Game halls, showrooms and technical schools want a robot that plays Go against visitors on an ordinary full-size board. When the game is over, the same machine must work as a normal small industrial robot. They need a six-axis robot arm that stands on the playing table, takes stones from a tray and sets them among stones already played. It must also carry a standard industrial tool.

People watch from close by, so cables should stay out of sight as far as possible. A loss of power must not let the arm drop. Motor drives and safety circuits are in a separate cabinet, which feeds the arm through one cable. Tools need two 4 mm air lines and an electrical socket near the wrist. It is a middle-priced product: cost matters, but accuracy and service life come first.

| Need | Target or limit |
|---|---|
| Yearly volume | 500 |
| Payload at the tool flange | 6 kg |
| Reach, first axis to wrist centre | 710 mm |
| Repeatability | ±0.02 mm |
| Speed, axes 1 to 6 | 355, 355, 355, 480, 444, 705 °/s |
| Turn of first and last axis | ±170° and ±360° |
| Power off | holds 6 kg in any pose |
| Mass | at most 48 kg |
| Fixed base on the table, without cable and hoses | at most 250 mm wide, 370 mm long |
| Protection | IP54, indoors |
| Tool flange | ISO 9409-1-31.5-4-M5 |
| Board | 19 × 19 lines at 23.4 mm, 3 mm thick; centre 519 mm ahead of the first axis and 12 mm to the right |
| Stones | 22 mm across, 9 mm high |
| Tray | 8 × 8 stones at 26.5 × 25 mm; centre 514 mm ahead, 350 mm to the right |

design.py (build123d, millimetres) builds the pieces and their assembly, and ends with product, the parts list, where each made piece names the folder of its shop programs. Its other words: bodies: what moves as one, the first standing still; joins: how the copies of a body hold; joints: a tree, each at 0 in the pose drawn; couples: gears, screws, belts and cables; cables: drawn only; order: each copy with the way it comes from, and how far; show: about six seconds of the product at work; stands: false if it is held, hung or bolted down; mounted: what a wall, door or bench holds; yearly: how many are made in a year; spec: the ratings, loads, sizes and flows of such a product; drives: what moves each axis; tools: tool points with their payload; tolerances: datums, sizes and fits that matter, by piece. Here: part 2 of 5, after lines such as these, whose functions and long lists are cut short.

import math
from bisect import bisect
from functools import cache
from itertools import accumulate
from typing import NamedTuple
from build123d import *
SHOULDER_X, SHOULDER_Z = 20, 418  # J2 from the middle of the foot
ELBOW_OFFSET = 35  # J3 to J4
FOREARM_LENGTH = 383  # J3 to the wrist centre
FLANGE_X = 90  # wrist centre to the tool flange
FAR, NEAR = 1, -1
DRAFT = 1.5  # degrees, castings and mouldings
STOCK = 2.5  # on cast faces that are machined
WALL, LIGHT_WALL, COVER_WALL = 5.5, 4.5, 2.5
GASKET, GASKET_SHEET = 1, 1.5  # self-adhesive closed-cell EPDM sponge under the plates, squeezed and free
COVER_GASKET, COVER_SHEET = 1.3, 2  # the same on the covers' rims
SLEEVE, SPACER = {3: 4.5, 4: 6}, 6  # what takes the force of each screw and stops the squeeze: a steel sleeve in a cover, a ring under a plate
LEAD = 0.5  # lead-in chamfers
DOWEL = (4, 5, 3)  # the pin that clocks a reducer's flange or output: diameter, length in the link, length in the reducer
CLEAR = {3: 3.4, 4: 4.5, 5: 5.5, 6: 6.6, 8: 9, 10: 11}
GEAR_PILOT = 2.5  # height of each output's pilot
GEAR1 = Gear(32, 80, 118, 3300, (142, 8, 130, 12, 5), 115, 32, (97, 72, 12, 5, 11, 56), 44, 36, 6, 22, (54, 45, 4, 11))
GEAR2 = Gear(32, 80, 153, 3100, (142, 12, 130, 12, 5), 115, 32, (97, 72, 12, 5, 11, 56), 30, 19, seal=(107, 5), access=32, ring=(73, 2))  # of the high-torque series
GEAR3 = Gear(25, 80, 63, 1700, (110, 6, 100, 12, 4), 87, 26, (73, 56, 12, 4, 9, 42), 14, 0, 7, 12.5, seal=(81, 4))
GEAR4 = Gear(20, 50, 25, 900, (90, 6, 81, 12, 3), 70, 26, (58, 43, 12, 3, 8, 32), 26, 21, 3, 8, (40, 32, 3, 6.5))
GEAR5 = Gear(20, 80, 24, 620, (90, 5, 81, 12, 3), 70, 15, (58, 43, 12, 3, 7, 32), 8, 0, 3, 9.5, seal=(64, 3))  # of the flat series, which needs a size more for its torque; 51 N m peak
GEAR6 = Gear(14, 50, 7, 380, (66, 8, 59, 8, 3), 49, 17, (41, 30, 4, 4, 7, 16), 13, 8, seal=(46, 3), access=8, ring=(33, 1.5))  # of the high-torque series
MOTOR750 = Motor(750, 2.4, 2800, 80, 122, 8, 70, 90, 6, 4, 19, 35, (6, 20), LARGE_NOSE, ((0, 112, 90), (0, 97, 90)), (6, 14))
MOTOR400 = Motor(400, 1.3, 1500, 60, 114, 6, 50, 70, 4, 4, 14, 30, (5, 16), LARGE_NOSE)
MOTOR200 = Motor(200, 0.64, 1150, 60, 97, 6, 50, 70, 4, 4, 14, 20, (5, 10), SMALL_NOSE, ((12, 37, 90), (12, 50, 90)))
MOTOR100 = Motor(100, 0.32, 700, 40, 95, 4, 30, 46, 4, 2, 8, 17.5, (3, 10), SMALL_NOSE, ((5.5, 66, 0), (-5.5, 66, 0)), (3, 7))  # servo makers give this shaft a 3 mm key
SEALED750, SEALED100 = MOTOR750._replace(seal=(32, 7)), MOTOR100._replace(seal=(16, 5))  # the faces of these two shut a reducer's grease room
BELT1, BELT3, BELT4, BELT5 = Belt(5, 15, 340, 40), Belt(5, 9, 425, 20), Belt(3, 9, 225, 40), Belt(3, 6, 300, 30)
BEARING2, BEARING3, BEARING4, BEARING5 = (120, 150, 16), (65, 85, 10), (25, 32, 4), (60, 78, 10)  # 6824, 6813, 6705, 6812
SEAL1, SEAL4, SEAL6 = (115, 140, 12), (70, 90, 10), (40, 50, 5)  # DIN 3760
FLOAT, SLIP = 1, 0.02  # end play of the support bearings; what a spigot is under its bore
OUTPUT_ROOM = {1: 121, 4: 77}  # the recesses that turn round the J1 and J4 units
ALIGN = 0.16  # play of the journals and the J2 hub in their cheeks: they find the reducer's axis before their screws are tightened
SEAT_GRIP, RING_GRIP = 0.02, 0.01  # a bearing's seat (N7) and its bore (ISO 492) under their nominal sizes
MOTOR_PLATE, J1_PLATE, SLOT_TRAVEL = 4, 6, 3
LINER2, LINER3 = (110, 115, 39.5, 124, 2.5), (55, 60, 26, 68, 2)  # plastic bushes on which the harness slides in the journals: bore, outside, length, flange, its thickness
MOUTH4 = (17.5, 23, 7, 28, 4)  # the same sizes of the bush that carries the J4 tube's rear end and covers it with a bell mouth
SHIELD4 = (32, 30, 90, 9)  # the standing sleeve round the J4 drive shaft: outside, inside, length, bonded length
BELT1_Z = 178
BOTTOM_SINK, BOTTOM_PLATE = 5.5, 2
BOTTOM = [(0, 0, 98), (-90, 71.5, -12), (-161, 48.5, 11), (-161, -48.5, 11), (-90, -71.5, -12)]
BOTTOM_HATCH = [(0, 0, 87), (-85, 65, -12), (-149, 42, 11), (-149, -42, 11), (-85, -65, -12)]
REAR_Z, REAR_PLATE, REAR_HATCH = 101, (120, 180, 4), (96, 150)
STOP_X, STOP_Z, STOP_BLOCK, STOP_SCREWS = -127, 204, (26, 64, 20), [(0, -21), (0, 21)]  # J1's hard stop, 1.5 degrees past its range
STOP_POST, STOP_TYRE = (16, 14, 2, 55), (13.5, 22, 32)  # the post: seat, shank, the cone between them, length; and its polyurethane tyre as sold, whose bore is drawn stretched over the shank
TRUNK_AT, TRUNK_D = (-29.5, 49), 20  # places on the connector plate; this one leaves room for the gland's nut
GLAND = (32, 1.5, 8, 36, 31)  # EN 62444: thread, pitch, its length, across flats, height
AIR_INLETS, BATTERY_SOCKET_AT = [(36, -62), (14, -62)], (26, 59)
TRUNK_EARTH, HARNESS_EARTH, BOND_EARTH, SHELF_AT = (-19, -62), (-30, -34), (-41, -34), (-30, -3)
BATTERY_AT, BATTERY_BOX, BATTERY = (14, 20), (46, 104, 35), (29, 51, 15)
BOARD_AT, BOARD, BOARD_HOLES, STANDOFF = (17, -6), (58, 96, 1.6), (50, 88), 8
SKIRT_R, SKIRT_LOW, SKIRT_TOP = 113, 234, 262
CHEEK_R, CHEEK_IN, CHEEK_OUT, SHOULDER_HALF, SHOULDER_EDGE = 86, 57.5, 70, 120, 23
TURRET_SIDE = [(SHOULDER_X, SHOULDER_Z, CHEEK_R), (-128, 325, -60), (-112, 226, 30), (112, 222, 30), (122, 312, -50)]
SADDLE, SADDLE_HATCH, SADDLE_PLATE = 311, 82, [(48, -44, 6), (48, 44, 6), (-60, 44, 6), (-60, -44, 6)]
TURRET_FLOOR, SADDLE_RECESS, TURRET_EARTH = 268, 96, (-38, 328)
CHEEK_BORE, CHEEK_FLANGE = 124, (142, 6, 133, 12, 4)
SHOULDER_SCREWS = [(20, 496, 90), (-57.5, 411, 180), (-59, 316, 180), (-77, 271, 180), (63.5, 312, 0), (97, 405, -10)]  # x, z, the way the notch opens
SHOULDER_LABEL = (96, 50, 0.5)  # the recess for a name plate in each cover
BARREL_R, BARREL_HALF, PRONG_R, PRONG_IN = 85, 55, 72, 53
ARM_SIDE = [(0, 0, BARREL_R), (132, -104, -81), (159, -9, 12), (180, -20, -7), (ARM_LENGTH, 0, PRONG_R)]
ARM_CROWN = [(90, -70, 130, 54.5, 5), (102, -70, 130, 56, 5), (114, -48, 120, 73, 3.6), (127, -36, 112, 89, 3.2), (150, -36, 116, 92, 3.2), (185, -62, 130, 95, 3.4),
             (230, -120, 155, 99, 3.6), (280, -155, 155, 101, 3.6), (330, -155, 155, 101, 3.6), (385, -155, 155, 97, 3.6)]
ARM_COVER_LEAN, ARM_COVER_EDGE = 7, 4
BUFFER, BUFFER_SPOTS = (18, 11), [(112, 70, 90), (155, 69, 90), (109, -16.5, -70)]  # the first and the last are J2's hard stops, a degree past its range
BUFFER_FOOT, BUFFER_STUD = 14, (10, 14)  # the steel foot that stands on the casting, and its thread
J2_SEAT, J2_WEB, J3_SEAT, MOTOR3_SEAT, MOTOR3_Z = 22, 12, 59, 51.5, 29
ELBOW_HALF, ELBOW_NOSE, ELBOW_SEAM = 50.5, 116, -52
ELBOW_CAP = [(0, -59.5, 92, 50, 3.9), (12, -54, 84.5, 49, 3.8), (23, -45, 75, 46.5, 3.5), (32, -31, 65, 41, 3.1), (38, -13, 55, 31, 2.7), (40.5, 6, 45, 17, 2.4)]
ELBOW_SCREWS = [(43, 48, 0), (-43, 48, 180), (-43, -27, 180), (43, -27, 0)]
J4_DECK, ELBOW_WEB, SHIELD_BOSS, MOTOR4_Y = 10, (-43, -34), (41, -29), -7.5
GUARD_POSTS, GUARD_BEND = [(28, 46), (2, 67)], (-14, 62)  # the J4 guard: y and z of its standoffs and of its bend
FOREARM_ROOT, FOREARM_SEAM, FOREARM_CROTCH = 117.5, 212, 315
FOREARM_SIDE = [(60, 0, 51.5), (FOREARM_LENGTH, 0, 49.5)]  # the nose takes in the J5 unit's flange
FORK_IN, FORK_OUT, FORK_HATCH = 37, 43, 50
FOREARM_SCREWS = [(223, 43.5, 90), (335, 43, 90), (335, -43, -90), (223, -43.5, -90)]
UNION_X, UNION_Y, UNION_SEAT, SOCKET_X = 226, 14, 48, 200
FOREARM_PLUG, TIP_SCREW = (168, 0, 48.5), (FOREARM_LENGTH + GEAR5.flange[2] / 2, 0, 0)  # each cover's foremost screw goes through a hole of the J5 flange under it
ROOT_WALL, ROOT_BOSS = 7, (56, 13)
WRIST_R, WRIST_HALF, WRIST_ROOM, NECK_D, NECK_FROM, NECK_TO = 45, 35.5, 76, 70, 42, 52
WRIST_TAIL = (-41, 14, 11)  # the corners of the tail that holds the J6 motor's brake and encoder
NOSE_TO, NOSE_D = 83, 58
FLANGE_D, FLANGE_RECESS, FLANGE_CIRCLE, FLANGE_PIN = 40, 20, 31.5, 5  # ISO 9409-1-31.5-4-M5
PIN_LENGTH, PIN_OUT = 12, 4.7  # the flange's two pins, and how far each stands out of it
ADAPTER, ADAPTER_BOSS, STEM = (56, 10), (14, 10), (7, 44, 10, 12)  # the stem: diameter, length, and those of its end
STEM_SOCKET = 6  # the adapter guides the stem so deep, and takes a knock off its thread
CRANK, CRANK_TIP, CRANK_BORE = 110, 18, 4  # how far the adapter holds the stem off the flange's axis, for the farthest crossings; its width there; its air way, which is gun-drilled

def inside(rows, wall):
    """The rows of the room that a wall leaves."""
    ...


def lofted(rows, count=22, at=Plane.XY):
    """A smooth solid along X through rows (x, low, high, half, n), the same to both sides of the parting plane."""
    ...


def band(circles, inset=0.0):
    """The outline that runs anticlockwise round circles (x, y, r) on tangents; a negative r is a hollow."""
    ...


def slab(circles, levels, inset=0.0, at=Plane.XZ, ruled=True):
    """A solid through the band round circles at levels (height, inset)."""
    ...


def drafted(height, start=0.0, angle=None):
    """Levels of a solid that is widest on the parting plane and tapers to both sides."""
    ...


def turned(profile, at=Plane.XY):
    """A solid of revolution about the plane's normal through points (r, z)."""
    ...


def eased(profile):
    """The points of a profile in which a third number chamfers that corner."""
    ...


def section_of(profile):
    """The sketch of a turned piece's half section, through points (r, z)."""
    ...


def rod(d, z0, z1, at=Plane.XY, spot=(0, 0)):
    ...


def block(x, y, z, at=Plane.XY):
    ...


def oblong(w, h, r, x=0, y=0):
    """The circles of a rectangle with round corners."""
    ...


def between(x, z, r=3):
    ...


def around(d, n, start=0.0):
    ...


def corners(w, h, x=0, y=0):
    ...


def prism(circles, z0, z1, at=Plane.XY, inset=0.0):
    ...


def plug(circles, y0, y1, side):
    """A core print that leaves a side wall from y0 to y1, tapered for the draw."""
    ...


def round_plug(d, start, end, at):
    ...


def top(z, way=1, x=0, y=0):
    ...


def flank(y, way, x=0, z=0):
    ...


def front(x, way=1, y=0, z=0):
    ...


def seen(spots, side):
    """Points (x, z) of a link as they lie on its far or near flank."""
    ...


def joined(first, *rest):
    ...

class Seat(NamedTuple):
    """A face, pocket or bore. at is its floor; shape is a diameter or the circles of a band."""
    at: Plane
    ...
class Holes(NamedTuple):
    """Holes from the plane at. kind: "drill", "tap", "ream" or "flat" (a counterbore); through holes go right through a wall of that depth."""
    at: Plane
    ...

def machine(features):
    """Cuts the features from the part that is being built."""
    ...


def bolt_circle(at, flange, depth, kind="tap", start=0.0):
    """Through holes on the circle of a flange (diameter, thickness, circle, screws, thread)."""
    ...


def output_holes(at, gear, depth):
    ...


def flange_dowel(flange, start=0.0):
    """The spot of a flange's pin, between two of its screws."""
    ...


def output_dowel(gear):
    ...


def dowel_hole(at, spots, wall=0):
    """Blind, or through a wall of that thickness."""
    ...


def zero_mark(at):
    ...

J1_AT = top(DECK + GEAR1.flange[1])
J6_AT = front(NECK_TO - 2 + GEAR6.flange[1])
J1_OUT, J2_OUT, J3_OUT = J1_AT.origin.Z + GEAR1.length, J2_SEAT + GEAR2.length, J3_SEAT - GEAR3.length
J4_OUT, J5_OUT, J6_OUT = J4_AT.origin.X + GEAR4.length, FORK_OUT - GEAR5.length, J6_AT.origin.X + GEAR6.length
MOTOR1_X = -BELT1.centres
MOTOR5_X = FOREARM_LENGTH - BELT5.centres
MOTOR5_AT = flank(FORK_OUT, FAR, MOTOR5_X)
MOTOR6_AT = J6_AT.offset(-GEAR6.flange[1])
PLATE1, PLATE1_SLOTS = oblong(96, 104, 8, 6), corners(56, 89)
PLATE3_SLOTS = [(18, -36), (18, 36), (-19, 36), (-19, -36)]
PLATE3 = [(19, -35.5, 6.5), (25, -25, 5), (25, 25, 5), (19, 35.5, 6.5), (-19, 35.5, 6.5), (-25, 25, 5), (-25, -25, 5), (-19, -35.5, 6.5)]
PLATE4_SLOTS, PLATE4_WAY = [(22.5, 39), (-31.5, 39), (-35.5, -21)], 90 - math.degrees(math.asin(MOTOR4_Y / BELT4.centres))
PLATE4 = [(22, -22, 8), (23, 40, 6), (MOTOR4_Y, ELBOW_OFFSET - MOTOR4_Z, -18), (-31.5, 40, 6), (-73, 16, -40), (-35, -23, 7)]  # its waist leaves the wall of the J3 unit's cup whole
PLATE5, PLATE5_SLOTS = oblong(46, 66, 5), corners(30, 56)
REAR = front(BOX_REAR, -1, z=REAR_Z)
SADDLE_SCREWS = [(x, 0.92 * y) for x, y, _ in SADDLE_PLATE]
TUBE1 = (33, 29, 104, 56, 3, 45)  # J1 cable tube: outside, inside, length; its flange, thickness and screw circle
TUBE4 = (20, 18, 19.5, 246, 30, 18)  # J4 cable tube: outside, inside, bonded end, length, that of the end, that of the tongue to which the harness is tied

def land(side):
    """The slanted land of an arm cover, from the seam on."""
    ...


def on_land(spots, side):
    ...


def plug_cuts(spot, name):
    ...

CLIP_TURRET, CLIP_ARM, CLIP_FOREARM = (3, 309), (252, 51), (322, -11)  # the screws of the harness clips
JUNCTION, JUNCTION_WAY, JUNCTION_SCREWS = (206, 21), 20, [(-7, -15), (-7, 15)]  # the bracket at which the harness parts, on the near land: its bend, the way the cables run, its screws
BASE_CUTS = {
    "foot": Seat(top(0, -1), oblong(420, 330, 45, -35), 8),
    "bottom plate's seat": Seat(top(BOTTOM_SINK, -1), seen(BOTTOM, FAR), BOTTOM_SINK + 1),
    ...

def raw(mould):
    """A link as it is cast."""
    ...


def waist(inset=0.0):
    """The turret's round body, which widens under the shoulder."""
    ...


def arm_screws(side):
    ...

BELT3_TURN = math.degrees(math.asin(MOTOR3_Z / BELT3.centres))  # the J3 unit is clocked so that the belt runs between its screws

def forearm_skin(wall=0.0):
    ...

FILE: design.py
@cache
def forearm_mould():
    outer = forearm_skin() & slab(between((FOREARM_ROOT - STOCK - 0.5, 450), (-70, 70)), drafted(71, angle=1.1))
    outer = outer.cut(*[slab(between((FOREARM_SEAM + STOCK + 1, 450), (-70, 70)), [(s * (FORK_OUT + STOCK), 0), (s * 72, -0.8)]) for s in (FAR, NEAR)])
    plan = [(J4_OUT + ROOT_WALL + STOCK, 70), (FOREARM_SEAM - LIGHT_WALL - 1, 70), (FOREARM_SEAM - LIGHT_WALL - 1, FORK_IN - 1), (FOREARM_CROTCH - LIGHT_WALL, FORK_IN - 1)]
    room = forearm_skin(LIGHT_WALL) & Solid.extrude(Face(Wire.make_polygon([(x, s * y, -70) for s in (1, -1) for x, y in plan[::s]])), (0, 0, 140))
    room = room.cut(*[rod(12, 31, 60, flank(0, s), (x, z + math.copysign(1, z))) for x, z, _ in FOREARM_SCREWS[::3] for s in (FAR, NEAR)], block((UNION_X - 11, UNION_X + 11), (-25, 25), (UNION_SEAT - 8, 60)), rod(24, -60, 8 - UNION_SEAT, spot=(SOCKET_X, 0)), rod(13, FOREARM_PLUG[2] - 6, 60, spot=FOREARM_PLUG[:2]))
    room = room.cut(rod(ROOT_BOSS[0], J4_OUT, J4_OUT + ROOT_BOSS[1] + STOCK, front(0)))
    skirt, seal = SEAL4[1] / 2 - STOCK, J4_OUT - 10
    root = turned([(0, 84), (skirt, 87), (skirt, seal - STOCK), (OUTPUT_ROOM[4] / 2 - STOCK, seal - STOCK), (OUTPUT_ROOM[4] / 2 - STOCK, J4_OUT - STOCK), (0, J4_OUT - STOCK)], front(0))
    fork = slab(between((FOREARM_CROTCH + 2, 460), (-72, 72)), drafted(FORK_IN))
    eyes = [round_plug(GEAR5.body - 2 * STOCK, 30, 70, flank(0, s, FOREARM_LENGTH)) for s in (FAR, NEAR)]
    motor, harness = plug(oblong(47, 43.5, 4, MOTOR5_X), 30, 70, FAR), plug(between((226, 303), (-29, 29), 10), 30, 70, NEAR)
    return outer, joined(room, rod(FORK_HATCH - 2 * STOCK, 300, 325, front(0))), [root, fork, *eyes, motor, harness]


def fork_cuts(side, name):
    face, axis = flank(side * FORK_OUT, side), flank(side * FORK_OUT, side, FOREARM_LENGTH)
    return {
        f"{name} cheek": Seat(face, between((FOREARM_SEAM, 480), (-100, 100), 11), 24),
        f"{name} bore": Seat(axis.offset(FORK_IN - FORK_OUT - 1), GEAR5.body, FORK_OUT - FORK_IN + 1, True),
        f"{name} flange threads": bolt_circle(axis, GEAR5.flange, FORK_OUT - FORK_IN),
        f"{name} cover threads": Holes(face, FOREARM_SCREWS, 3, 7.5, "tap"),
    }


FOREARM_CUTS = {
    "root": Seat(front(FOREARM_ROOT, -1), 210, 8),
    "skirt": Seat(front(J4_OUT - 10 - SEAL4[2], -1), GEAR4.flange[0] + 2, 12),
    "seal seat": Seat(front(J4_OUT - 10, -1), SEAL4[1], SEAL4[2], True),
    "output face": Seat(front(J4_OUT, -1), OUTPUT_ROOM[4], 12),
    "output pilot": Seat(front(J4_OUT + GEAR_PILOT + 0.5, -1), GEAR4.output[5], GEAR_PILOT + 0.5, True),
    "output holes": output_holes(front(J4_OUT, -1), GEAR4, ROOT_BOSS[1] + STOCK),
    "output dowel": dowel_hole(front(J4_OUT, -1), [(-x, y) for x, y in output_dowel(GEAR4)]),
    "tube bore": Holes(front(J4_OUT + GEAR_PILOT + 0.5, -1), [(0, 0)], TUBE4[2], ROOT_BOSS[1] + STOCK - GEAR_PILOT, "ream", True),
    "plug seat": Seat(front(FOREARM_CROTCH), FORK_HATCH + 8, 4),
    "hatch": Holes(front(FOREARM_CROTCH), [(0, 0)], FORK_HATCH, FOREARM_CROTCH - J4_OUT - ROOT_BOSS[1], "flat", above=3),
    **fork_cuts(FAR, "far"),
    **fork_cuts(NEAR, "near"),
    "motor threads": Holes(MOTOR5_AT, PLATE5_SLOTS, 3, 7, "tap", True),
    "clip thread": Holes(flank(-FORK_OUT, NEAR), [CLIP_FOREARM], 4, 6, "tap", True),
    "union seats": Holes(top(UNION_SEAT), [(UNION_X, s * UNION_Y) for s in (FAR, NEAR)], 16, 0, "flat", above=4),
    "union threads": Holes(top(UNION_SEAT), [(UNION_X, s * UNION_Y) for s in (FAR, NEAR)], 10, 8, "tap", True, fine=1),
    **plug_cuts(FOREARM_PLUG, "mount"),
    "socket seat": Holes(top(-UNION_SEAT, -1), [(SOCKET_X, 0)], 21, 0, "flat", above=4),
    "socket thread": Holes(top(-UNION_SEAT, -1), [(SOCKET_X, 0)], 16, 8, "tap", True, fine=1.5),
    "gear dowel": dowel_hole(flank(FORK_OUT, FAR, FOREARM_LENGTH), seen(flange_dowel(GEAR5.flange), FAR), FORK_OUT - FORK_IN),
    "J4 mark": zero_mark(flank(-ELBOW_HALF, NEAR, FOREARM_ROOT + 5)),
    "J5 mark": zero_mark(top(1 - FOREARM_SIDE[1][2], -1, FOREARM_LENGTH, FORK_IN + 3)),
}


def make_forearm():
    with BuildPart() as forearm:
        add(raw(forearm_mould()), clean=False)
        machine(FOREARM_CUTS)
    return forearm.part


# ---------------------------------------------------------------- wrist
WRIST_SIDE = [(0, 0, WRIST_R), (NECK_TO - 1, 0.5 - NECK_D / 2, 1), (NECK_TO - 1, NECK_D / 2 - 0.5, 1), (0, 0, WRIST_R), WRIST_TAIL, (WRIST_TAIL[0], -WRIST_TAIL[1], WRIST_TAIL[2])]
WRIST_CUTS = {
    "room": Seat(flank(J5_OUT - 4, NEAR), WRIST_ROOM, J5_OUT + WRIST_HALF),
    "bearing seat": Seat(flank(BEARING5[2] - WRIST_HALF, NEAR), BEARING5[1] - SEAT_GRIP, BEARING5[2], True),
    "output face": Seat(flank(J5_OUT, FAR), GEAR5.body + 2, WRIST_HALF - J5_OUT + 1),
    "output pilot": Seat(flank(J5_OUT - 5, FAR), GEAR5.output[5], 5, True),
    "output holes": output_holes(flank(J5_OUT, FAR), GEAR5, 4),
    "gear pilot": Seat(MOTOR6_AT, GEAR6.flange[0], NECK_TO - MOTOR6_AT.origin.X, True),
    "motor pocket": Seat(front(28), oblong(41, 41, 3.5), 23),
    "gear threads": Holes(MOTOR6_AT, around(*GEAR6.flange[2:4], 22.5), 3, 7.5, "tap"),
    "tail pocket": Holes(MOTOR6_AT, [(0, 0)], MOTOR100.frame, MOTOR100.length + 1.5, "flat"),
    "output dowel": dowel_hole(flank(J5_OUT, FAR), seen(output_dowel(GEAR5), FAR), 4),
    "gear dowel": dowel_hole(MOTOR6_AT, flange_dowel(GEAR6.flange, -22.5)),
    "J5 mark": zero_mark(top(-WRIST_R, -1, y=WRIST_HALF - 4)),
    "J6 mark": zero_mark(top(-NECK_D / 2, -1, NECK_FROM + 4)),  # in line with the flange's pin
}


def make_wrist_body():
    with BuildPart() as wrist:
        add(prism(WRIST_SIDE, -WRIST_HALF, WRIST_HALF, Plane.XZ))
        with BuildSketch(front(NECK_FROM)):
            Rectangle(4 * WRIST_R, 4 * WRIST_R)
            Circle(NECK_D / 2, mode=Mode.SUBTRACT)
        extrude(amount=NECK_TO, mode=Mode.SUBTRACT)
        machine(WRIST_CUTS)
    return wrist.part


# ---------------------------------------------------------------- moulded covers: each has its rim on z = 0 and leaves the mould along Z
def notch(spot, width, z0, z1, taper):
    """A groove round a screw that opens toward the cover's edge."""
    x, y, way = spot
    out = (x + 30 * math.cos(math.radians(way)), y + 30 * math.sin(math.radians(way)))
    return slab([(x, y, width / 2), (*out, width / 2 + 3)], [(z0, 0), (z1, -(z1 - z0) * math.tan(math.radians(taper)))], at=Plane.XY)


def well(spot, width, z0, z1, taper):
    """A round pocket for a screw."""
    return turned([(0, z0), (width / 2, z0), (width / 2 + (z1 - z0) * math.tan(math.radians(taper / 1.5)), z1), (0, z1)], top(0, 1, *spot[:2]))


def cover_forms(outer, room, screws):
    """A cover's outside with its screw notches and the holes for their sleeves, and its inside with their walls.
    screws: (spot, thread or None for a buffer, width, seat height, notch or well), and the height of a flange that the sleeve stands on."""
    for spot, thread, width, seat, pocket, *flange in screws:
        low = sum(flange)
        outer = outer.cut(pocket(spot, width, low + seat, 70, 1))
        if thread:
            r = SLEEVE[thread] / 2
            outer = outer.cut(turned([(0, -1), (r - SLIP, -1), (r - SLIP, 0), (r + 0.015, seat + 1), (0, seat + 1)], top(low, 1, *spot[:2])))
        else:
            outer = outer.cut(notch(spot, BUFFER_FOOT + 0.6, -1, seat + 1, 1))
        room = room.cut(pocket(spot, width + 2 * COVER_WALL - 1, low or -3, 71, 1))
        if pocket is well:
            room = room.cut(notch(spot, 1.6, -3, 71, 1))  # a rib to the wall
    return outer, room


def shell(forms):
    with BuildPart() as cover:
        add(forms[0], clean=False)
        add(forms[1], mode=Mode.SUBTRACT, clean=False)
    return cover.part


def turned_spots(spots, side):
    return [(x, -side * z, -side * way) for x, z, way in spots]


def above(z, x=(-300, 600), y=(-600, 600)):
    """All over the height z; where x or y end, the face has draft."""
    return slab(between(x, y, 4), [(z, z * math.tan(math.radians(DRAFT))), (70, 70 * math.tan(math.radians(DRAFT)))], at=Plane.XY)


COVER_SEAT, SMALL_SEAT = 5 - COVER_GASKET, 4 - COVER_GASKET  # for sleeves 5 and 4 long
SHOULDER_COVER_AT = {s: flank(s * (CHEEK_OUT + COVER_GASKET), s) for s in (FAR, NEAR)}
ARM_COVER_AT = {s: land(s).offset(COVER_GASKET) for s in (FAR, NEAR)}
FOREARM_COVER_AT = {s: flank(s * (FORK_OUT + COVER_GASKET), s) for s in (FAR, NEAR)}
ELBOW_COVER_AT = front(ELBOW_SEAM - COVER_GASKET, -1)
CONNECTOR_AT = REAR.offset(GASKET)
BATTERY_SEAT = Plane(CONNECTOR_AT.location * Pos(*BATTERY_AT, REAR_PLATE[2]))
BATTERY_BOX_SCREWS = [(0, s * (BATTERY_BOX[1] / 2 - 4.5), s * 90) for s in (1, -1)]


@cache
def shoulder_cover_forms(side):
    def form(wall):
        depth, start = SHOULDER_HALF - CHEEK_OUT - COVER_GASKET - wall, CHEEK_OUT * math.tan(math.radians(DRAFT))
        turns = [math.radians(a) for a in range(-10, 81, 10)]
        levels = [(depth * math.sin(t) / math.sin(turns[-1]), start + 1.5 * math.sin(t) + (SHOULDER_EDGE - 0.6 * wall) * (1 - math.cos(t)) * (t > 0)) for t in turns]
        body = slab(seen(TURRET_SIDE, side), levels, wall, Plane.XY, ruled=False) & SHOULDER_COVER_AT[side].to_local_coords(waist(wall))
        return body & above(-2 * bool(wall), y=sorted((-side * (SKIRT_TOP + 0.5 + wall), -side * 600)))
    crown = SHOULDER_HALF - CHEEK_OUT - COVER_GASKET
    label = slab(oblong(*SHOULDER_LABEL[:2], 2, SHOULDER_X, -side * SHOULDER_Z), [(crown - SHOULDER_LABEL[2], 0), (crown + 1, -0.3)], at=Plane.XY)
    return cover_forms(form(0).cut(label), form(COVER_WALL), [(s, 4, 8.5, COVER_SEAT, notch) for s in turned_spots(SHOULDER_SCREWS, side)])


@cache
def arm_cover_forms(side):
    def form(wall):
        lean = math.tan(math.radians(ARM_COVER_LEAN))
        body = slab(on_land(ARM_SIDE, side), [(-4, 1.6 - 4 * lean), (48, 1.6 + 48 * lean)], wall, Plane.XY) & ARM_COVER_AT[side].to_local_coords(lofted(inside(ARM_CROWN, wall), 26))
        body = (body & above(-2 * bool(wall), x=(0.4 + wall, 600))).solid()
        crown = max((f for f in body.faces() if f.center().Z > 5), key=lambda f: f.area)
        return body if wall else body.fillet(ARM_COVER_EDGE, [e for e in crown.edges() if e.center().X > 30])
    buffers = [(s, None, BUFFER[0] + 1, COVER_SEAT, notch) for s in on_land(BUFFER_SPOTS, NEAR) if side == NEAR]
    return cover_forms(form(0), form(COVER_WALL), buffers + [(s, 3, 6.2, SMALL_SEAT, well) for s in turned_spots(on_land(arm_screws(side), NEAR), side)])


@cache
def forearm_cover_forms():
    form = lambda wall: FOREARM_COVER_AT[NEAR].to_local_coords(forearm_skin(wall)) & above(-2 * bool(wall), x=(FOREARM_SEAM + 0.5 + wall, 600))
    return cover_forms(form(0), form(COVER_WALL), [(TIP_SCREW, 3, 7, SMALL_SEAT, notch, GEAR5.flange[1]), *((s, 3, 7, SMALL_SEAT, notch) for s in FOREARM_SCREWS)])


@cache
def elbow_cover_forms():
    up = Plane((0, 0, 0), x_dir=(0, 0, 1), z_dir=(0, 1, 0))
    rows = [(z - COVER_WALL * k / 5 - 2 * (k == 0), *r[1:]) for k, ((z, *_), r) in enumerate(zip(ELBOW_CAP, inside(ELBOW_CAP, COVER_WALL)))]
    rows = [(r[0], *(a + (b - a) * (1, 1, 0.75, 0.55, 0.3, 0.2)[k] for a, b in zip(c[1:4], r[1:4])), r[4]) for k, (r, c) in enumerate(zip(rows, ELBOW_CAP))]
    return cover_forms(lofted(ELBOW_CAP, 14, up), lofted(rows, 14, up), [(s, 3, 7, SMALL_SEAT, notch) for s in ELBOW_SCREWS])


@cache
def battery_box_forms():
    def form(wall):
        w, h, depth = BATTERY_BOX
        body = slab(oblong(w, h, 8), [(-2 * bool(wall), -0.07 * bool(wall)), (depth - wall, 1.2)], wall, Plane.XY)
        return body.fillet(5 - wall, body.edges().group_by(Axis.Z)[-1])
    return cover_forms(form(0), form(COVER_WALL), [(s, 3, 7, SMALL_SEAT, notch) for s in BATTERY_BOX_SCREWS])


@cache
def make_near_shoulder_cover():
    return shell(shoulder_cover_forms(NEAR))


@cache
def make_far_shoulder_cover():
    return shell(shoulder_cover_forms(FAR))


@cache
def make_near_arm_cover():
    return shell(arm_cover_forms(NEAR))


@cache
def make_far_arm_cover():
    return shell(arm_cover_forms(FAR))


@cache
def make_forearm_cover():
    return shell(forearm_cover_forms())


@cache
def make_elbow_cover():
    return shell(elbow_cover_forms())


@cache
def make_battery_box():
    return shell(battery_box_forms())


# ---------------------------------------------------------------- turned pieces: a half section about Z, and what is milled or drilled after
def journal_profile(flange, spigot, bearing, start, bore, cheek=0):
    """A hollow journal. z = 0 is where its flange seats on the cheek, and the bearing begins at start. A spigot that is wider than the inner ring ends with the cheek."""
    r, seat, collar, reach = (spigot - ALIGN) / 2, bearing[0] / 2, start - FLOAT, start + bearing[2]
    shoulder = [(r, cheek, 0.3), (seat + 2.5, cheek), (seat + 2.5, collar)] if cheek else [(r, collar, 0.3)]
    return [(bore / 2, -flange[1], 1), (flange[0] / 2, -flange[1], LEAD), (flange[0] / 2, 0), (r, 0), *shoulder, (seat, collar), (seat, reach, LEAD), (bore / 2, reach, 0.8)]


def flange_holes(flange):
    return {"flange holes": bolt_circle(top(-flange[1], -1), flange, flange[1], "drill")}


HUB_REACH, HUB_WEB = CHEEK_OUT - J2_OUT, 10
PULLEY1_START = BELT1_Z - BELT1.pulley / 2
PULLEY1_SEAT = J1_AT.origin.Z - GEAR1.flange[1] - GEAR1.rear - GEAR1.tail - PULLEY1_START
PULLEY4_START, SHAFT4_BORE, SHAFT4_FLANGE = 6, 21.5, (44, 4, 2)  # the flange: diameter, thickness, pilot
SHAFT4_LENGTH = ELBOW_NOSE - GEAR4.rear - GEAR4.tail - ELBOW_WEB[0] + PULLEY4_START + BELT4.pulley
NOSE_SEAT, NOSE_SCREW = J6_AT.origin.X, 5.5  # where the nose bears on the J6 unit, and its screws' seats over that
FLANGE_T, FLANGE_SCREWS = FLANGE_X - J6_OUT, around(*GEAR6.output[1:3])[1:]
TOOL_SCREWS, PIN_AT, ADAPTER_SCREW = around(FLANGE_CIRCLE, 4, 45), [(FLANGE_CIRCLE / 2, 0)], 4.5
STEM_THREAD, STEM_SEAT, AIR_BORE = 7, ADAPTER[1] + ADAPTER_BOSS[1] - STEM_SOCKET, 2.5
POST_GRIP, GLUE_GAP, BELL = 0.04, 0.08, 2.5  # what the stop post's seat is over its hole, and the shield's end under its bore; the radius of the bell mouth
PROFILES = {
    "stop_post": [(0, 0), ((STOP_POST[0] + POST_GRIP) / 2, 0, LEAD), ((STOP_POST[0] + POST_GRIP) / 2, STOP_BLOCK[2]), (STOP_POST[1] / 2, STOP_BLOCK[2] + STOP_POST[2]), (STOP_POST[1] / 2, STOP_POST[3], 0.8), (0, STOP_POST[3])],
    "j4_shaft_shield": [(SHIELD4[1] / 2, 0), ((SHIELD4[0] - SEAT_GRIP - GLUE_GAP) / 2, 0, 0.3), ((SHIELD4[0] - SEAT_GRIP - GLUE_GAP) / 2, SHIELD4[3] + 2), (SHIELD4[0] / 2, SHIELD4[3] + 2.5), (SHIELD4[0] / 2, SHIELD4[2], LEAD), (SHIELD4[1] / 2, SHIELD4[2])],
    "j4_tube_bush": [(MOUTH4[0] / 2, -MOUTH4[4]), (MOUTH4[3] / 2, -MOUTH4[4], 1), (MOUTH4[3] / 2, 0), (MOUTH4[1] / 2 + 0.04, 0), (MOUTH4[1] / 2 + 0.04, MOUTH4[2] - MOUTH4[4], 0.3),
                     (TUBE4[0] / 2 + 0.1, MOUTH4[2] - MOUTH4[4], LEAD), (TUBE4[0] / 2 + 0.1, -FLOAT), (MOUTH4[0] / 2, -FLOAT)],
    "j2_hub": [(GEAR2.output[5] / 2, HUB_REACH - HUB_WEB), (CHEEK_BORE / 2 - 6, HUB_REACH - HUB_WEB, 2), (CHEEK_BORE / 2 - 6, -CHEEK_FLANGE[1], LEAD), (CHEEK_FLANGE[0] / 2, -CHEEK_FLANGE[1], LEAD), (CHEEK_FLANGE[0] / 2, 0),
               ((CHEEK_BORE - ALIGN) / 2, 0), ((CHEEK_BORE - ALIGN) / 2, HUB_REACH, LEAD), (GEAR2.output[5] / 2, HUB_REACH, LEAD)],
    "j2_journal": journal_profile(CHEEK_FLANGE, CHEEK_BORE, BEARING2, CHEEK_OUT - BARREL_HALF, LINER2[1]),
    "j3_journal": journal_profile(GEAR3.flange, GEAR3.body, BEARING3, J3_SEAT - ELBOW_HALF, LINER3[1], J3_SEAT - PRONG_IN),
    "j5_journal": journal_profile(GEAR5.flange, GEAR5.body, BEARING5, FORK_OUT - WRIST_HALF, 52, FORK_OUT - FORK_IN),
    "j1_cable_tube": [(TUBE1[1] / 2, -TUBE1[2], 0.8), (TUBE1[0] / 2, -TUBE1[2], LEAD), (TUBE1[0] / 2, 0), (TUBE1[3] / 2, 0), (TUBE1[3] / 2, TUBE1[4], LEAD), (TUBE1[1] / 2, TUBE1[4], 2)],

    "j4_drive_shaft": [(SHAFT4_BORE / 2, 0), ((GEAR4.end[0] + SLIP) / 2, 0), ((GEAR4.end[0] + SLIP) / 2, -SHAFT4_FLANGE[2], 0.3), (SHAFT4_FLANGE[0] / 2, -SHAFT4_FLANGE[2], 0.3), (SHAFT4_FLANGE[0] / 2, SHAFT4_FLANGE[1], LEAD),
                       (BEARING4[0] / 2, SHAFT4_FLANGE[1]), (BEARING4[0] / 2, SHAFT4_LENGTH, LEAD), (SHAFT4_BORE / 2, SHAFT4_LENGTH)],
    "j4_cable_tube": [(TUBE4[1] / 2, TUBE4[4] - TUBE4[3], LEAD), (TUBE4[0] / 2, TUBE4[4] - TUBE4[3], 0.3), (TUBE4[0] / 2, 0), (TUBE4[2] / 2 - SLIP, 0), (TUBE4[2] / 2 - SLIP, TUBE4[4], 0.3), (TUBE4[1] / 2, TUBE4[4], 0.3)],
    "wrist_nose": [((GEAR6.flange[0] + SLIP) / 2, NECK_TO + 0.3 - NOSE_SEAT, 0.3), (NECK_D / 2, NECK_TO + 0.3 - NOSE_SEAT, 0.3), (NECK_D / 2, 8), (NOSE_D / 2, NOSE_TO - NOSE_SEAT), (SEAL6[1] / 2, NOSE_TO - NOSE_SEAT, LEAD), (SEAL6[1] / 2, NOSE_TO - NOSE_SEAT - SEAL6[2]),
                   (SEAL6[1] / 2 - 3, NOSE_TO - NOSE_SEAT - SEAL6[2]), (SEAL6[1] / 2 - 3, GEAR6.length - 2), (GEAR6.body / 2 + 0.5, GEAR6.length - 2), (GEAR6.body / 2 + 0.5, 0, LEAD), ((GEAR6.flange[0] + SLIP) / 2, 0)],
    "tool_flange": [(0, GEAR_PILOT + 0.5), (GEAR6.output[5] / 2, GEAR_PILOT + 0.5), (GEAR6.output[5] / 2, 0, LEAD), (FLANGE_D / 2, 0, LEAD), (FLANGE_D / 2, FLANGE_T, LEAD), (FLANGE_RECESS / 2, FLANGE_T, 0.3), (FLANGE_RECESS / 2, FLANGE_T - 4), (0, FLANGE_T - 4)],
    "tool_adapter": [(0, -3), ((FLANGE_RECESS - SLIP) / 2, -3, LEAD), ((FLANGE_RECESS - SLIP) / 2, 1), (0, 1)],  # its spigot
    "suction_stem": [(AIR_BORE / 2, -STEM_THREAD), (2.5, -STEM_THREAD, LEAD), (2.5, -1.5), (1.9, -1.5), (1.9, 0), (STEM[0] / 2 - SLIP, 0, 0.3), (STEM[0] / 2 - SLIP, STEM[1] - STEM[3]), (STEM[2] / 2, STEM[1] - STEM[3], LEAD), (STEM[2] / 2, STEM[1], LEAD), (AIR_BORE / 2, STEM[1])],
}
ADAPTER_PORT = flank(ADAPTER[0] / 2 - 1, FAR, z=ADAPTER[1] / 2)
TURNED_CUTS = {
    "j2_hub": {**flange_holes(CHEEK_FLANGE), "output holes": output_holes(top(HUB_REACH - HUB_WEB, -1), GEAR2, HUB_WEB),
               "output dowel": dowel_hole(top(HUB_REACH - HUB_WEB, -1), output_dowel(GEAR2), HUB_WEB), "cheek dowel": Holes(top(-CHEEK_FLANGE[1], -1), flange_dowel(CHEEK_FLANGE), DOWEL[0] + 0.2, CHEEK_FLANGE[1], through=True)},
    "j2_journal": flange_holes(CHEEK_FLANGE),
    "j3_journal": flange_holes(GEAR3.flange),
    "j5_journal": flange_holes(GEAR5.flange),
    "j1_cable_tube": {"screw holes": Holes(top(TUBE1[4]), around(TUBE1[5], 3), CLEAR[3], TUBE1[4], through=True)},
    "j4_drive_shaft": {"screw holes": Holes(top(0, -1), around(GEAR4.end[1], 6), CLEAR[GEAR4.end[2]], SHAFT4_FLANGE[1], through=True),
                       "flat": Seat(flank(BEARING4[0] / 2 - 0.5, FAR, z=SHAFT4_LENGTH), oblong(40, 20, 6.5), 2)},
    "j4_cable_tube": {"tongue": Seat(flank(0, NEAR, z=TUBE4[4] - TUBE4[5] + 15), oblong(40, 30, 6.5), TUBE4[0])},
    "wrist_nose": {**{f"screw seat {k + 1}": Seat(top(NOSE_SCREW), [(x, y, 3.2), (1.5 * x, 1.5 * y, 3.6)], NOSE_TO - NOSE_SEAT) for k, (x, y) in enumerate(around(*GEAR6.flange[2:4], 22.5))},
                   "screw holes": Holes(top(NOSE_SCREW), around(*GEAR6.flange[2:4], 22.5), CLEAR[3], NOSE_SCREW, through=True)},
    "tool_flange": {"screw seats": Holes(top(FLANGE_T), FLANGE_SCREWS, 7.5, FLANGE_T - 6, "flat"), "screw holes": Holes(top(6), FLANGE_SCREWS, CLEAR[4], 6, through=True),
                    "tool threads": Holes(top(FLANGE_T), TOOL_SCREWS, 5, 9, "tap"), "pin hole": Holes(top(FLANGE_T), PIN_AT, FLANGE_PIN, FLANGE_T, "ream", True)},
    "tool_adapter": {"screw seats": Holes(top(ADAPTER[1]), TOOL_SCREWS, 9, ADAPTER[1] - ADAPTER_SCREW, "flat"), "screw holes": Holes(top(ADAPTER_SCREW), TOOL_SCREWS, CLEAR[5], ADAPTER_SCREW, through=True),
                     "pin hole": Holes(top(0, -1), PIN_AT, FLANGE_PIN + 0.2, PIN_OUT + 0.5), "stem socket": Seat(top(STEM_SEAT, y=-CRANK), STEM[0], STEM_SOCKET, True), "stem thread": Holes(top(STEM_SEAT), [(0, -CRANK)], 5, STEM_THREAD + 1.5, "tap"),
                     "port seat": Holes(ADAPTER_PORT, [(0, 0)], 8, 0, "flat", above=1.5), "port thread": Holes(ADAPTER_PORT, [(0, 0)], 5, 5, "tap"), "air way": Holes(ADAPTER_PORT, [(0, 0)], CRANK_BORE, ADAPTER[0] / 2 - 1 + CRANK)},
    "suction_stem": {"cup thread": Holes(top(STEM[1]), [(0, 0)], 5, 6, "tap"),
                     **{f"{name} flat": Seat(flank(side * 4, side, z=STEM[1] - STEM[3] / 2), oblong(30, 7, 3.4), 2) for side, name in ((FAR, "far"), (NEAR, "near"))}},
}


def turned_piece(name):
    with BuildPart() as piece:
        revolve(section_of(PROFILES[name]), Axis.Z)
        machine(TURNED_CUTS.get(name, {}))
    return piece.part


def make_j2_hub():
    return turned_piece("j2_hub")


def make_j2_journal():
    return turned_piece("j2_journal")


def make_j3_journal():
    return turned_piece("j3_journal")


def make_j5_journal():
    return turned_piece("j5_journal")


def make_j1_cable_tube():
    return turned_piece("j1_cable_tube")


def make_j4_drive_shaft():
    return turned_piece("j4_drive_shaft")


def make_j4_cable_tube():
    return turned_piece("j4_cable_tube")


def make_j4_shaft_shield():
    """It keeps J3's slack loop off the drive shaft, and backs the bearing's outer ring."""
    return turned_piece("j4_shaft_shield")


def make_j4_tube_bush():
    """It stands still with the harness. Its bell mouth is narrower than the tube, so no line touches the turning edge."""
    with BuildPart() as bush:
        revolve(section_of(PROFILES["j4_tube_bush"]), Axis.Z)
        fillet(edges().filter_by(GeomType.CIRCLE).group_by(Axis.Z)[0].sort_by(SortBy.RADIUS)[0], BELL)
    return bush.part


def make_stop_post():
    return turned_piece("stop_post")


def make_wrist_nose():
    return turned_piece("wrist_nose")


def make_tool_flange():
    """ISO 9409-1-31.5-4-M5."""
    return turned_piece("tool_flange")


def make_tool_adapter():
    """A crank. J6 swings the cup outward for the far places and inward for the near ones."""
    with BuildPart() as adapter:
        add(prism([(0, 0, ADAPTER[0] / 2), (0, -CRANK, CRANK_TIP / 2)], 0, ADAPTER[1]))
        for k in (0, -1):
            chamfer(edges().group_by(Axis.Z)[k], LEAD)
        revolve(section_of(PROFILES["tool_adapter"]), Axis.Z)
        add(turned(eased([(0, 1), (ADAPTER_BOSS[0] / 2, 1), (ADAPTER_BOSS[0] / 2, STEM_SEAT + STEM_SOCKET, LEAD), (0, STEM_SEAT + STEM_SOCKET)]), top(0, y=-CRANK)))
        machine(TURNED_CUTS["tool_adapter"])
    return adapter.part


def make_suction_stem():
    return turned_piece("suction_stem")


STOP_SEAT = STOP_BLOCK[2] - 10
STOP_CUTS = {
    "screw seats": Holes(top(STOP_BLOCK[2]), STOP_SCREWS, 17, STOP_BLOCK[2] - STOP_SEAT, "flat"),
    "screw holes": Holes(top(STOP_SEAT), STOP_SCREWS, CLEAR[10], STOP_SEAT, through=True),
    "post hole": Holes(top(STOP_BLOCK[2]), [(0, 0)], STOP_POST[0], STOP_BLOCK[2], "ream", True),  # a bent post is driven out through it
}


def make_stop_block():
    with BuildPart() as stop:
        with BuildSketch():
            RectangleRounded(*STOP_BLOCK[:2], 3)
        extrude(amount=STOP_BLOCK[2])
        machine(STOP_CUTS)
    return stop.part


# ---------------------------------------------------------------- laser-cut plates
class Plate(NamedTuple):
    """A flat piece on z = 0. holes: (spots, diameter); threads: the same, and a pitch that isn't coarse; slots: (spots, width, the way they run)."""
    outline: list
    thickness: float
    holes: list
    threads: list = []
    slots: list = []


class Bracket(NamedTuple):
    """A sheet with one square bend at a radius of one thickness. Its foot lies on z = 0 and ends at x = 0, where the leg turns up."""
    thickness: float
    foot: list
    screws: list
    width: float
    height: float
    ties: tuple = ()  # heights of the notches for cable ties
    windows: tuple = ()  # in the leg: y, z, width, height
    holes: tuple = ()  # in the foot: spot, diameter
    wings: tuple = ()  # that widen the leg: y, z, width, height

    @property
    def openings(self):
        return [*self.windows, *((s * self.width / 2, z, 2 * TIE_NOTCH, TIE[0] + 1.4) for z in self.ties for s in (1, -1))]


def motor_screws(motor):
    return around(motor.circle, motor.screws, 45)


def motor_plate(motor, outline, thickness, slots, thread, way, *more):
    return Plate(outline, thickness, [([(0, 0)], motor.pilot + 0.2)], [(motor_screws(motor), motor.thread), *more], [(slots, CLEAR[thread], way)])


BOTTOM_SCREWS, REAR_SCREWS = BASE_CUTS["bottom plate's threads"].spots, BASE_CUTS["rear threads"].spots
UNION, INLET_LENGTH = (10, 9, 20), 40  # thread, its length, height
UNION_PORT = front(0, z=UNION[2] - 3.3)
BATTERY_SOCKET, BATTERY_PLUG_TOP = (8, 0.75, 8), 22  # thread, its pitch and length; the plug's height
TIE, TIE_NOTCH = (3.6, 1.2), 1.5
# Connectors: their bracket, and their window in it. The motor connector has 9 x 4 contacts at 5 mm in a nose of 50 x 25
PANEL_SOCKETS = {"Motor": ("connector_shelf", 0, 34.25, 27.5, 56.5), "Tool line": ("connector_shelf", 21, 53, 7, 14),
                 "Arm power": ("junction_bracket", 6, 11.2, 34, 10), "Arm signal": ("junction_bracket", 6, 21.75, 37, 7.5), "Arm air": ("junction_bracket", -20, 16, 9, 19)}
WINDOWS = {name: tuple(row[1:] for row in PANEL_SOCKETS.values() if row[0] == name) for name in ("connector_shelf", "junction_bracket")}
PANEL = 1.5  # the sheet that they snap into
ANCHOR_X = -15  # where the J1 anchor's bend begins
GUARD_AXIS = (GUARD_BEND[0], GUARD_BEND[1] - ELBOW_OFFSET)
GUARD_SCREWS = [(GUARD_BEND[0] - y, GUARD_BEND[1] - z) for y, z in GUARD_POSTS]
BRACKETS = {
    "connector_shelf": Bracket(PANEL, oblong(30, 35, 3), [(-9, -10), (-9, 10)], 35, 65, windows=WINDOWS["connector_shelf"], wings=((19.5, 54.25, 15, 21.5),)),
    "junction_bracket": Bracket(PANEL, oblong(26, 54, 3), JUNCTION_SCREWS, 54, 28, windows=WINDOWS["junction_bracket"]),
    "j1_harness_anchor": Bracket(2, oblong(26, 26, 3), [(-7, -7), (-7, 7)], 26, 52, (26, 44)),
    "j4_guard": Bracket(2, [(0, 0, 7), (*GUARD_AXIS, 15.5), *((*spot, 6) for spot in GUARD_SCREWS)], GUARD_SCREWS, 14, 43, (12, 36), holes=((GUARD_AXIS, MOUTH4[1]),)),
}
SHELF_THREADS = [(SHELF_AT[0] + y, SHELF_AT[1] + x) for x, y in BRACKETS["connector_shelf"].screws]
ANCHOR_THREADS = [(ANCHOR_X - MOTOR1_X + x, y) for x, y in BRACKETS["j1_harness_anchor"].screws]
BOARD_POSTS = corners(*BOARD_HOLES, *BOARD_AT)
PAD = (3, 2)  # sponge between clip and battery, free and squeezed
CLIP_SHEET, CLIP_WIDTH, CLIP_FOOT, CLIP_SPAN, CLIP_ROOM = 1, 14, 10, BATTERY[1] + 3, BATTERY[2] + PAD[1]
CLIP_SCREWS = [(0, s * (CLIP_SPAN / 2 + CLIP_FOOT / 2 + 0.7)) for s in (1, -1)]
BOX_THREADS = [(BATTERY_AT[0] + s[0], BATTERY_AT[1] + s[1]) for s in BATTERY_BOX_SCREWS + CLIP_SCREWS]
PLATES = {
    "j1_motor_plate": motor_plate(MOTOR750, PLATE1, J1_PLATE, PLATE1_SLOTS, 5, 0, (ANCHOR_THREADS, 4)),
    "j3_motor_plate": motor_plate(MOTOR400, PLATE3, MOTOR_PLATE, PLATE3_SLOTS, 4, BELT3_TURN),
    "j4_motor_plate": motor_plate(MOTOR200, PLATE4, MOTOR_PLATE, PLATE4_SLOTS, 4, PLATE4_WAY),
    "j5_motor_plate": motor_plate(MOTOR100, PLATE5, MOTOR_PLATE, PLATE5_SLOTS, 3, 0),
    "saddle_plate": Plate(SADDLE_PLATE, 2, [(SADDLE_SCREWS, CLEAR[4])]),
    "bottom_plate": Plate([(x, y, r - 0.5) for x, y, r in BOTTOM], BOTTOM_PLATE, [(BOTTOM_SCREWS, CLEAR[4])]),
    "connector_plate": Plate(oblong(*REAR_PLATE[:2], 12), REAR_PLATE[2], [(REAR_SCREWS, CLEAR[4]), ([TRUNK_AT], GLAND[0] + 0.3), (AIR_INLETS, UNION[0] + 0.3)],
                             [(BOARD_POSTS + BOX_THREADS, 3), ([TRUNK_EARTH, HARNESS_EARTH, BOND_EARTH, *SHELF_THREADS], 4), ([BATTERY_SOCKET_AT], *BATTERY_SOCKET[:2])]),
}


def flat_piece(name):
    plate = PLATES[name]
    with BuildPart() as piece:
        with BuildSketch():
            add(Face(band(plate.outline)))
            for spots, d, *_ in plate.holes + plate.threads:
                with Locations(*spots):
                    Circle(d / 2, mode=Mode.SUBTRACT)
            for spots, width, way in plate.slots:
                with Locations(*spots):
                    SlotCenterToCenter(SLOT_TRAVEL, width, rotation=way, mode=Mode.SUBTRACT)
        extrude(amount=plate.thickness)
    return piece.part


def make_j1_motor_plate():
    return flat_piece("j1_motor_plate")


def make_j3_motor_plate():
    return flat_piece("j3_motor_plate")


def make_j4_motor_plate():
    return flat_piece("j4_motor_plate")


def make_j5_motor_plate():
    return flat_piece("j5_motor_plate")


def make_saddle_plate():
    return flat_piece("saddle_plate")


def make_bottom_plate():
    return flat_piece("bottom_plate")


def make_connector_plate():
    return flat_piece("connector_plate")


def bent_piece(name):
    bracket = BRACKETS[name]
    t = bracket.thickness
    with BuildPart() as piece:
        with BuildSketch():
            add(Face(band(bracket.foot)))
            Rectangle(200, 200, align=(Align.MAX, Align.CENTER), mode=Mode.INTERSECT)
            for spot, d in (*((spot, CLEAR[4]) for spot in bracket.screws), *bracket.holes):
                with Locations(spot):
                    Circle(d / 2, mode=Mode.SUBTRACT)
        extrude(amount=t)
        with BuildSketch(front(0, z=t / 2)):
            Rectangle(bracket.width, t)
        revolve(axis=Axis((0, 0, 2 * t), (0, -1, 0)), revolution_arc=90)
        with BuildSketch(front(t)):
            with Locations((0, 2 * t)):
                Rectangle(bracket.width, bracket.height - 2 * t, align=(Align.CENTER, Align.MIN))
            fillet(vertices().group_by(Axis.Y)[-1], 2)
            for y, z, width, height in bracket.wings:
                with Locations((y, z)):
                    RectangleRounded(width, height, 2)
            for y, z, width, height in bracket.openings:
                with Locations((y, z)):
                    RectangleRounded(width, height, 0.4, mode=Mode.SUBTRACT)
        extrude(amount=t)
    return piece.part


def make_connector_shelf():
    return bent_piece("connector_shelf")


def make_junction_bracket():
    """It holds the connectors between the base's harness and the wrist's."""
    return bent_piece("junction_bracket")


def make_j1_harness_anchor():
    return bent_piece("j1_harness_anchor")


def make_j4_guard():
    """It keeps the harness off the J4 pulley, anchors it between J3 and J4, and carries the rear end of the cable tube."""
    return bent_piece("j4_guard")


def make_battery_clip():
    """A hat over the battery, bent at a radius of one thickness."""
    y, z = CLIP_SPAN / 2, CLIP_ROOM + CLIP_SHEET
    with BuildPart() as clip:
        with BuildSketch(Plane.YZ):
            with Locations((0, z / 2)):
                Rectangle(2 * y, z)
            with Locations((0, CLIP_SHEET / 2)):
                Rectangle(2 * (y + CLIP_FOOT), CLIP_SHEET)
            with Locations((0, CLIP_ROOM / 2)):
                Rectangle(2 * (y - CLIP_SHEET), CLIP_ROOM, mode=Mode.SUBTRACT)
            for inset, level, radius in ((0, z, 2), (CLIP_SHEET, 0, 2), (0, CLIP_SHEET, 1), (CLIP_SHEET, CLIP_ROOM, 1)):
                fillet([v for v in vertices() if math.dist((abs(v.X), v.Y), (y - inset, level)) < 0.01], radius * CLIP_SHEET)
        extrude(amount=CLIP_WIDTH / 2, both=True)
        with Locations(*CLIP_SCREWS):
            Hole(CLEAR[3] / 2)
    return clip.part


def make_encoder_board():
    with BuildPart() as board:
        with BuildSketch():
            Rectangle(*BOARD[:2])
            with Locations(*corners(*BOARD_HOLES)):
                Circle(1.6, mode=Mode.SUBTRACT)
        extrude(amount=BOARD[2])
    return board.part


# ---------------------------------------------------------------- gaskets
def rim_of(cover):
    return max((f for f in cover.faces().filter_by(Plane.XY) if abs(f.center().Z) < 0.01), key=lambda f: f.area)


def rim_gasket(cover):
    """A gasket that follows a cover's rim."""
    with BuildPart() as gasket:
        extrude(rim_of(cover), COVER_SHEET, dir=(0, 0, 1))
    return gasket.part


def arm_gasket(cover, side):
    """The same, with a tab for each screw and a wider strip along the seam."""
    rim, spots = rim_of(cover), turned_spots(on_land(arm_screws(side), NEAR), side)
    with BuildPart() as gasket:
        with BuildSketch():
            add(rim)
            with Locations(*(Pos(x, y) * Rot(0, 0, way) * Pos(10, 0) for x, y, way in spots)):
                SlotCenterToCenter(20, 12)
            Rectangle(24, 4 * BARREL_R)
            add(Face(rim.outer_wire()), mode=Mode.INTERSECT)
            with Locations(*(s[:2] for s in spots)):
                Circle(SLEEVE[3] / 2 + 0.1, mode=Mode.SUBTRACT)
        extrude(amount=COVER_SHEET)
    return gasket.part


def plate_gasket(name, opening):
    plate = PLATES[name]
    with BuildPart() as gasket:
        with BuildSketch():
            add(Face(band(plate.outline)))
            add(Face(band(opening)), mode=Mode.SUBTRACT)
            with Locations(*plate.holes[0][0]):
                Circle(SPACER / 2, mode=Mode.SUBTRACT)
        extrude(amount=GASKET_SHEET)
    return gasket.part


def make_shoulder_gasket():
    return rim_gasket(make_near_shoulder_cover())


def make_near_arm_gasket():
    return arm_gasket(make_near_arm_cover(), NEAR)


def make_far_arm_gasket():
    return arm_gasket(make_far_arm_cover(), FAR)


def make_forearm_gasket():
    return rim_gasket(make_forearm_cover())


def make_elbow_gasket():
    return rim_gasket(make_elbow_cover())


def make_battery_gasket():
    return rim_gasket(make_battery_box())


def make_saddle_gasket():
    with BuildPart() as gasket:
        with BuildSketch():
            Circle(SADDLE_RECESS / 2 - 0.5)
            Circle(SADDLE_HATCH / 2, mode=Mode.SUBTRACT)
        extrude(amount=GASKET_SHEET)
    return gasket.part


def make_battery_pad():
    with BuildPart() as pad:
        with BuildSketch():
            RectangleRounded(CLIP_WIDTH, BATTERY[1] - 5, 2)
        extrude(amount=PAD[0])
    return pad.part


def make_bottom_gasket():
    return plate_gasket("bottom_plate", BOTTOM_HATCH)


def make_connector_gasket():
    return plate_gasket("connector_plate", oblong(*REAR_HATCH, 12))


# ---------------------------------------------------------------- bought: reducers, motors, belts
PLAY, KEY_DEPTH = 0.3, {3: 1.8, 5: 3, 6: 3.5}  # between the parts of a unit; DIN 6885 keyseats
INPUT_KEY = {GEAR3: (5, 10), GEAR5: (3, 6)}
DIRECT = {GEAR2: SEALED750, GEAR6: SEALED100}  # motors that sit on their reducer's flange
BACK_SEATED, END_CAPS = (GEAR1, GEAR4, GEAR6), {GEAR2: 7, GEAR6: 4}  # units whose flange bears with its back; the height of the caps that shut the access holes
RING_GROOVE = (1.4, 0.75)  # an O-ring's groove: width and depth, in cords


def gear_sizes(gear):
    """The flexspline's radius, the underside of the output's end wall, and the middle of the crossed rollers."""
    return gear.size * 1.27, gear.length - gear.output[4] - 2, (gear.length - 3) / 2


def gear_threads(gear):
    """The tapped holes of a unit's housing, output and input."""
    motor, back = DIRECT.get(gear), top(-gear.flange[1], -1)
    return ([Holes(back, seen(motor_screws(motor), FAR), motor.thread, gear.flange[1] - 1)] if motor else [],
            [Holes(top(gear.length), FLANGE_SCREWS if gear == GEAR6 else around(*gear.output[1:3]), *gear.output[3:5])],
            [Holes(back.offset(gear.rear + gear.tail), around(gear.end[1], 6), *gear.end[2:])] if gear.end else [])


def tap(holes):
    for one in holes:
        add([rod(one.d, -one.depth, 0, one.at, spot) for spot in one.spots], mode=Mode.SUBTRACT)


def dowel_slot(at, spots):
    """A slot along the radius, so that the pin clocks the unit and leaves its centring to the pilot."""
    x, y = spots[0]
    with BuildSketch(at) as slot:
        with Locations((x, y)):
            SlotOverall(DOWEL[0] + 1, DOWEL[0] + 2 * SLIP, rotation=math.degrees(math.atan2(y, x)))
    return slot.sketch


def unit_dowel(gear):
    return flange_dowel(gear.flange, -22.5 * (gear == GEAR6))


def web(gear):
    """Where a motor's shaft ends in the wave generator, and where the head of its end screw bears."""
    motor = DIRECT[gear]
    return motor.reach - gear.flange[1], motor.reach - gear.flange[1] + motor.end[0] / 2


def cap_seat(gear):
    """The shoulder that an end cap is pressed to."""
    return gear.length + GEAR_PILOT - 1.2 - END_CAPS[gear]


def keyseat(d, key, end):
    """A keyseat on +X of a shaft, 1.5 short of its end at z = end; and where the key lies in it."""
    at = Plane((d / 2 - KEY_DEPTH[key[0]], 0, end - math.copysign(1.5 + key[1] / 2, end)), x_dir=(0, 0, 1), z_dir=(1, 0, 0))
    return at.location * make_key(*key), at.location


def keyway(bore, width, z0, z1):
    return block((0, bore / 2 + width - KEY_DEPTH[width] + 0.2), (-width / 2, width / 2), (z0, z1))


@cache
def make_key(width, length):
    with BuildPart() as key:
        with BuildSketch():
            SlotOverall(length, width)
        extrude(amount=width)
    return key.part


def make_gear_housing(gear):
    """Flange, outer ring of the crossed rollers, and the flexspline."""
    (spline, wall, mid), (d, t), r, inner, motor = gear_sizes(gear), gear.flange[:2], gear.output[0] / 2 + PLAY, gear.shaft / 2 + PLAY, DIRECT.get(gear)
    cover, diaphragm = (gear.body - (SLIP if gear.end else 6)) / 2, 1 - t if gear.rear else 0
    if motor:
        groove, (wide, deep) = gear.ring[0] / 2, (share * gear.ring[1] for share in RING_GROOVE)
        rear = [(inner, 3.5 - t), (motor.pilot / 2, 3.5 - t), (motor.pilot / 2, -t), (groove, -t), (groove, deep - t), (groove + wide, deep - t), (groove + wide, -t)]
    else:
        rear = [(inner, -t - gear.rear), (cover, -t - gear.rear, LEAD), (cover, -t)]
    mouth = [(gear.seal[0] / 2, 2 * mid), (gear.seal[0] / 2, 2 * mid - gear.seal[1]), (r, 2 * mid - gear.seal[1])] if gear.seal else [(r, 2 * mid)]
    with BuildPart() as housing:
        revolve(section_of([*rear, ((d - SLIP) / 2, -t, 0.3), ((d - SLIP) / 2, 0, 0.3), ((gear.body - SLIP) / 2, 0), ((gear.body - SLIP) / 2, 2 * mid, LEAD), *mouth, (r, mid + 2), (r + 2, mid), (r, mid - 2), (r, 0),
                            (spline, 0), (spline, wall - PLAY), (spline - 0.6, wall - PLAY), (spline - 0.6, diaphragm), (inner, diaphragm)]), Axis.Z)
        machine({"screw holes": bolt_circle(top(0), gear.flange, t, "drill", 22.5 * (gear == GEAR6))._replace(above=0, through=False, kind="flat")})
        extrude(dowel_slot(top(-t if gear in BACK_SEATED else -DOWEL[2] - PLAY), unit_dowel(gear)), DOWEL[2] + PLAY, mode=Mode.SUBTRACT)
        if motor:
            tap(gear_threads(gear)[0])
    return housing.part


def make_gear_output(gear):
    """Circular spline and inner ring of the crossed rollers."""
    (spline, wall, mid), r, pilot = gear_sizes(gear), gear.output[0] / 2, (gear.output[5] - SLIP) / 2
    face = gear.length + GEAR_PILOT
    if gear.end:
        middle = [(gear.bore / 2, face), (gear.bore / 2, wall)]
    elif gear.access:
        hub, neck = gear.shaft / 2 + PLAY, gear.access / 2 - 0.7
        middle = [(gear.access / 2, face), (gear.access / 2, cap_seat(gear)), *[(neck, cap_seat(gear)), (neck, web(gear)[1] + PLAY)] * (hub > neck + 1), (hub, web(gear)[1] + PLAY), (hub, wall)]
    else:
        middle = [(0, face), (0, wall + 5), (gear.shaft / 2, wall + 5), (gear.shaft / 2, wall)]
    with BuildPart() as output:
        revolve(section_of([(spline + PLAY, wall), (spline + PLAY, PLAY), (r, PLAY), (r, mid - 1.9), (r + 1.9, mid), (r, mid + 1.9), (r, gear.length, 0.3), (pilot, gear.length), (pilot, gear.length + GEAR_PILOT, LEAD), *middle]), Axis.Z)
        tap(gear_threads(gear)[1])
        if gear == GEAR6:  # a slot for the flange's pin
            with BuildSketch(top(gear.length, x=PIN_AT[0][0])):
                SlotOverall(FLANGE_PIN + 1, FLANGE_PIN + 2 * SLIP)
            extrude(amount=-PIN_OUT - 0.3, mode=Mode.SUBTRACT)
        else:
            extrude(dowel_slot(top(gear.length), output_dowel(gear)), -DOWEL[2] - PLAY, mode=Mode.SUBTRACT)
    return output.part


def make_gear_input(gear):
    """On a motor's shaft it has a web for the end screw."""
    (spline, wall, _), r, motor = gear_sizes(gear), gear.shaft / 2, DIRECT.get(gear)
    end = -gear.flange[1] - gear.rear - gear.tail + 4 * bool(motor)
    tail = [(gear.end[0] / 2, end, LEAD), (gear.end[0] / 2, end + gear.tail - PLAY), (r, end + gear.tail - PLAY)] if gear.end else [(r, end, LEAD)]
    if motor:
        (tip, seat), hole = web(gear), CLEAR[motor.end[0]] / 2
        nose = [(r, wall - PLAY), (r, seat), (hole, seat), (hole, tip), (gear.bore / 2, tip)]
    else:
        nose = [(gear.bore / 2, wall - PLAY)] if gear.end else [(r - PLAY, wall - PLAY), (r - PLAY, wall + 4.5), (0, wall + 4.5)]
    with BuildPart() as cam:
        revolve(section_of([(gear.bore / 2, end), *tail, (r, PLAY), (r + 3, PLAY), (r + 3, wall / 2), (spline - 0.6 - PLAY, wall / 2), (spline - 0.6 - PLAY, wall - PLAY), *nose]), Axis.Z)
        if gear.end:
            tap(gear_threads(gear)[2])
        else:
            add(keyway(gear.bore, motor.key[0], end, tip) if motor else keyseat(gear.shaft, INPUT_KEY[gear], end)[0], mode=Mode.SUBTRACT)
    return cam.part


def keyed(width, height, cut):
    """The outline of a plug, with one corner cut off."""
    return [*corners(width, height)[:3], (-width / 2, cut - height / 2), (cut - width / 2, -height / 2)]


def sockets(motor):
    """The floors of a motor's power and encoder sockets. An angled plug's lead leaves along their Y."""
    return ([Plane(front(motor.frame / 2 - 5, y=y, z=-z).location * Rot(0, 0, turn)) for y, z, turn in motor.sockets]
            or [top(5 - motor.length, -1, x, 7) for x in (3, 17.5)])
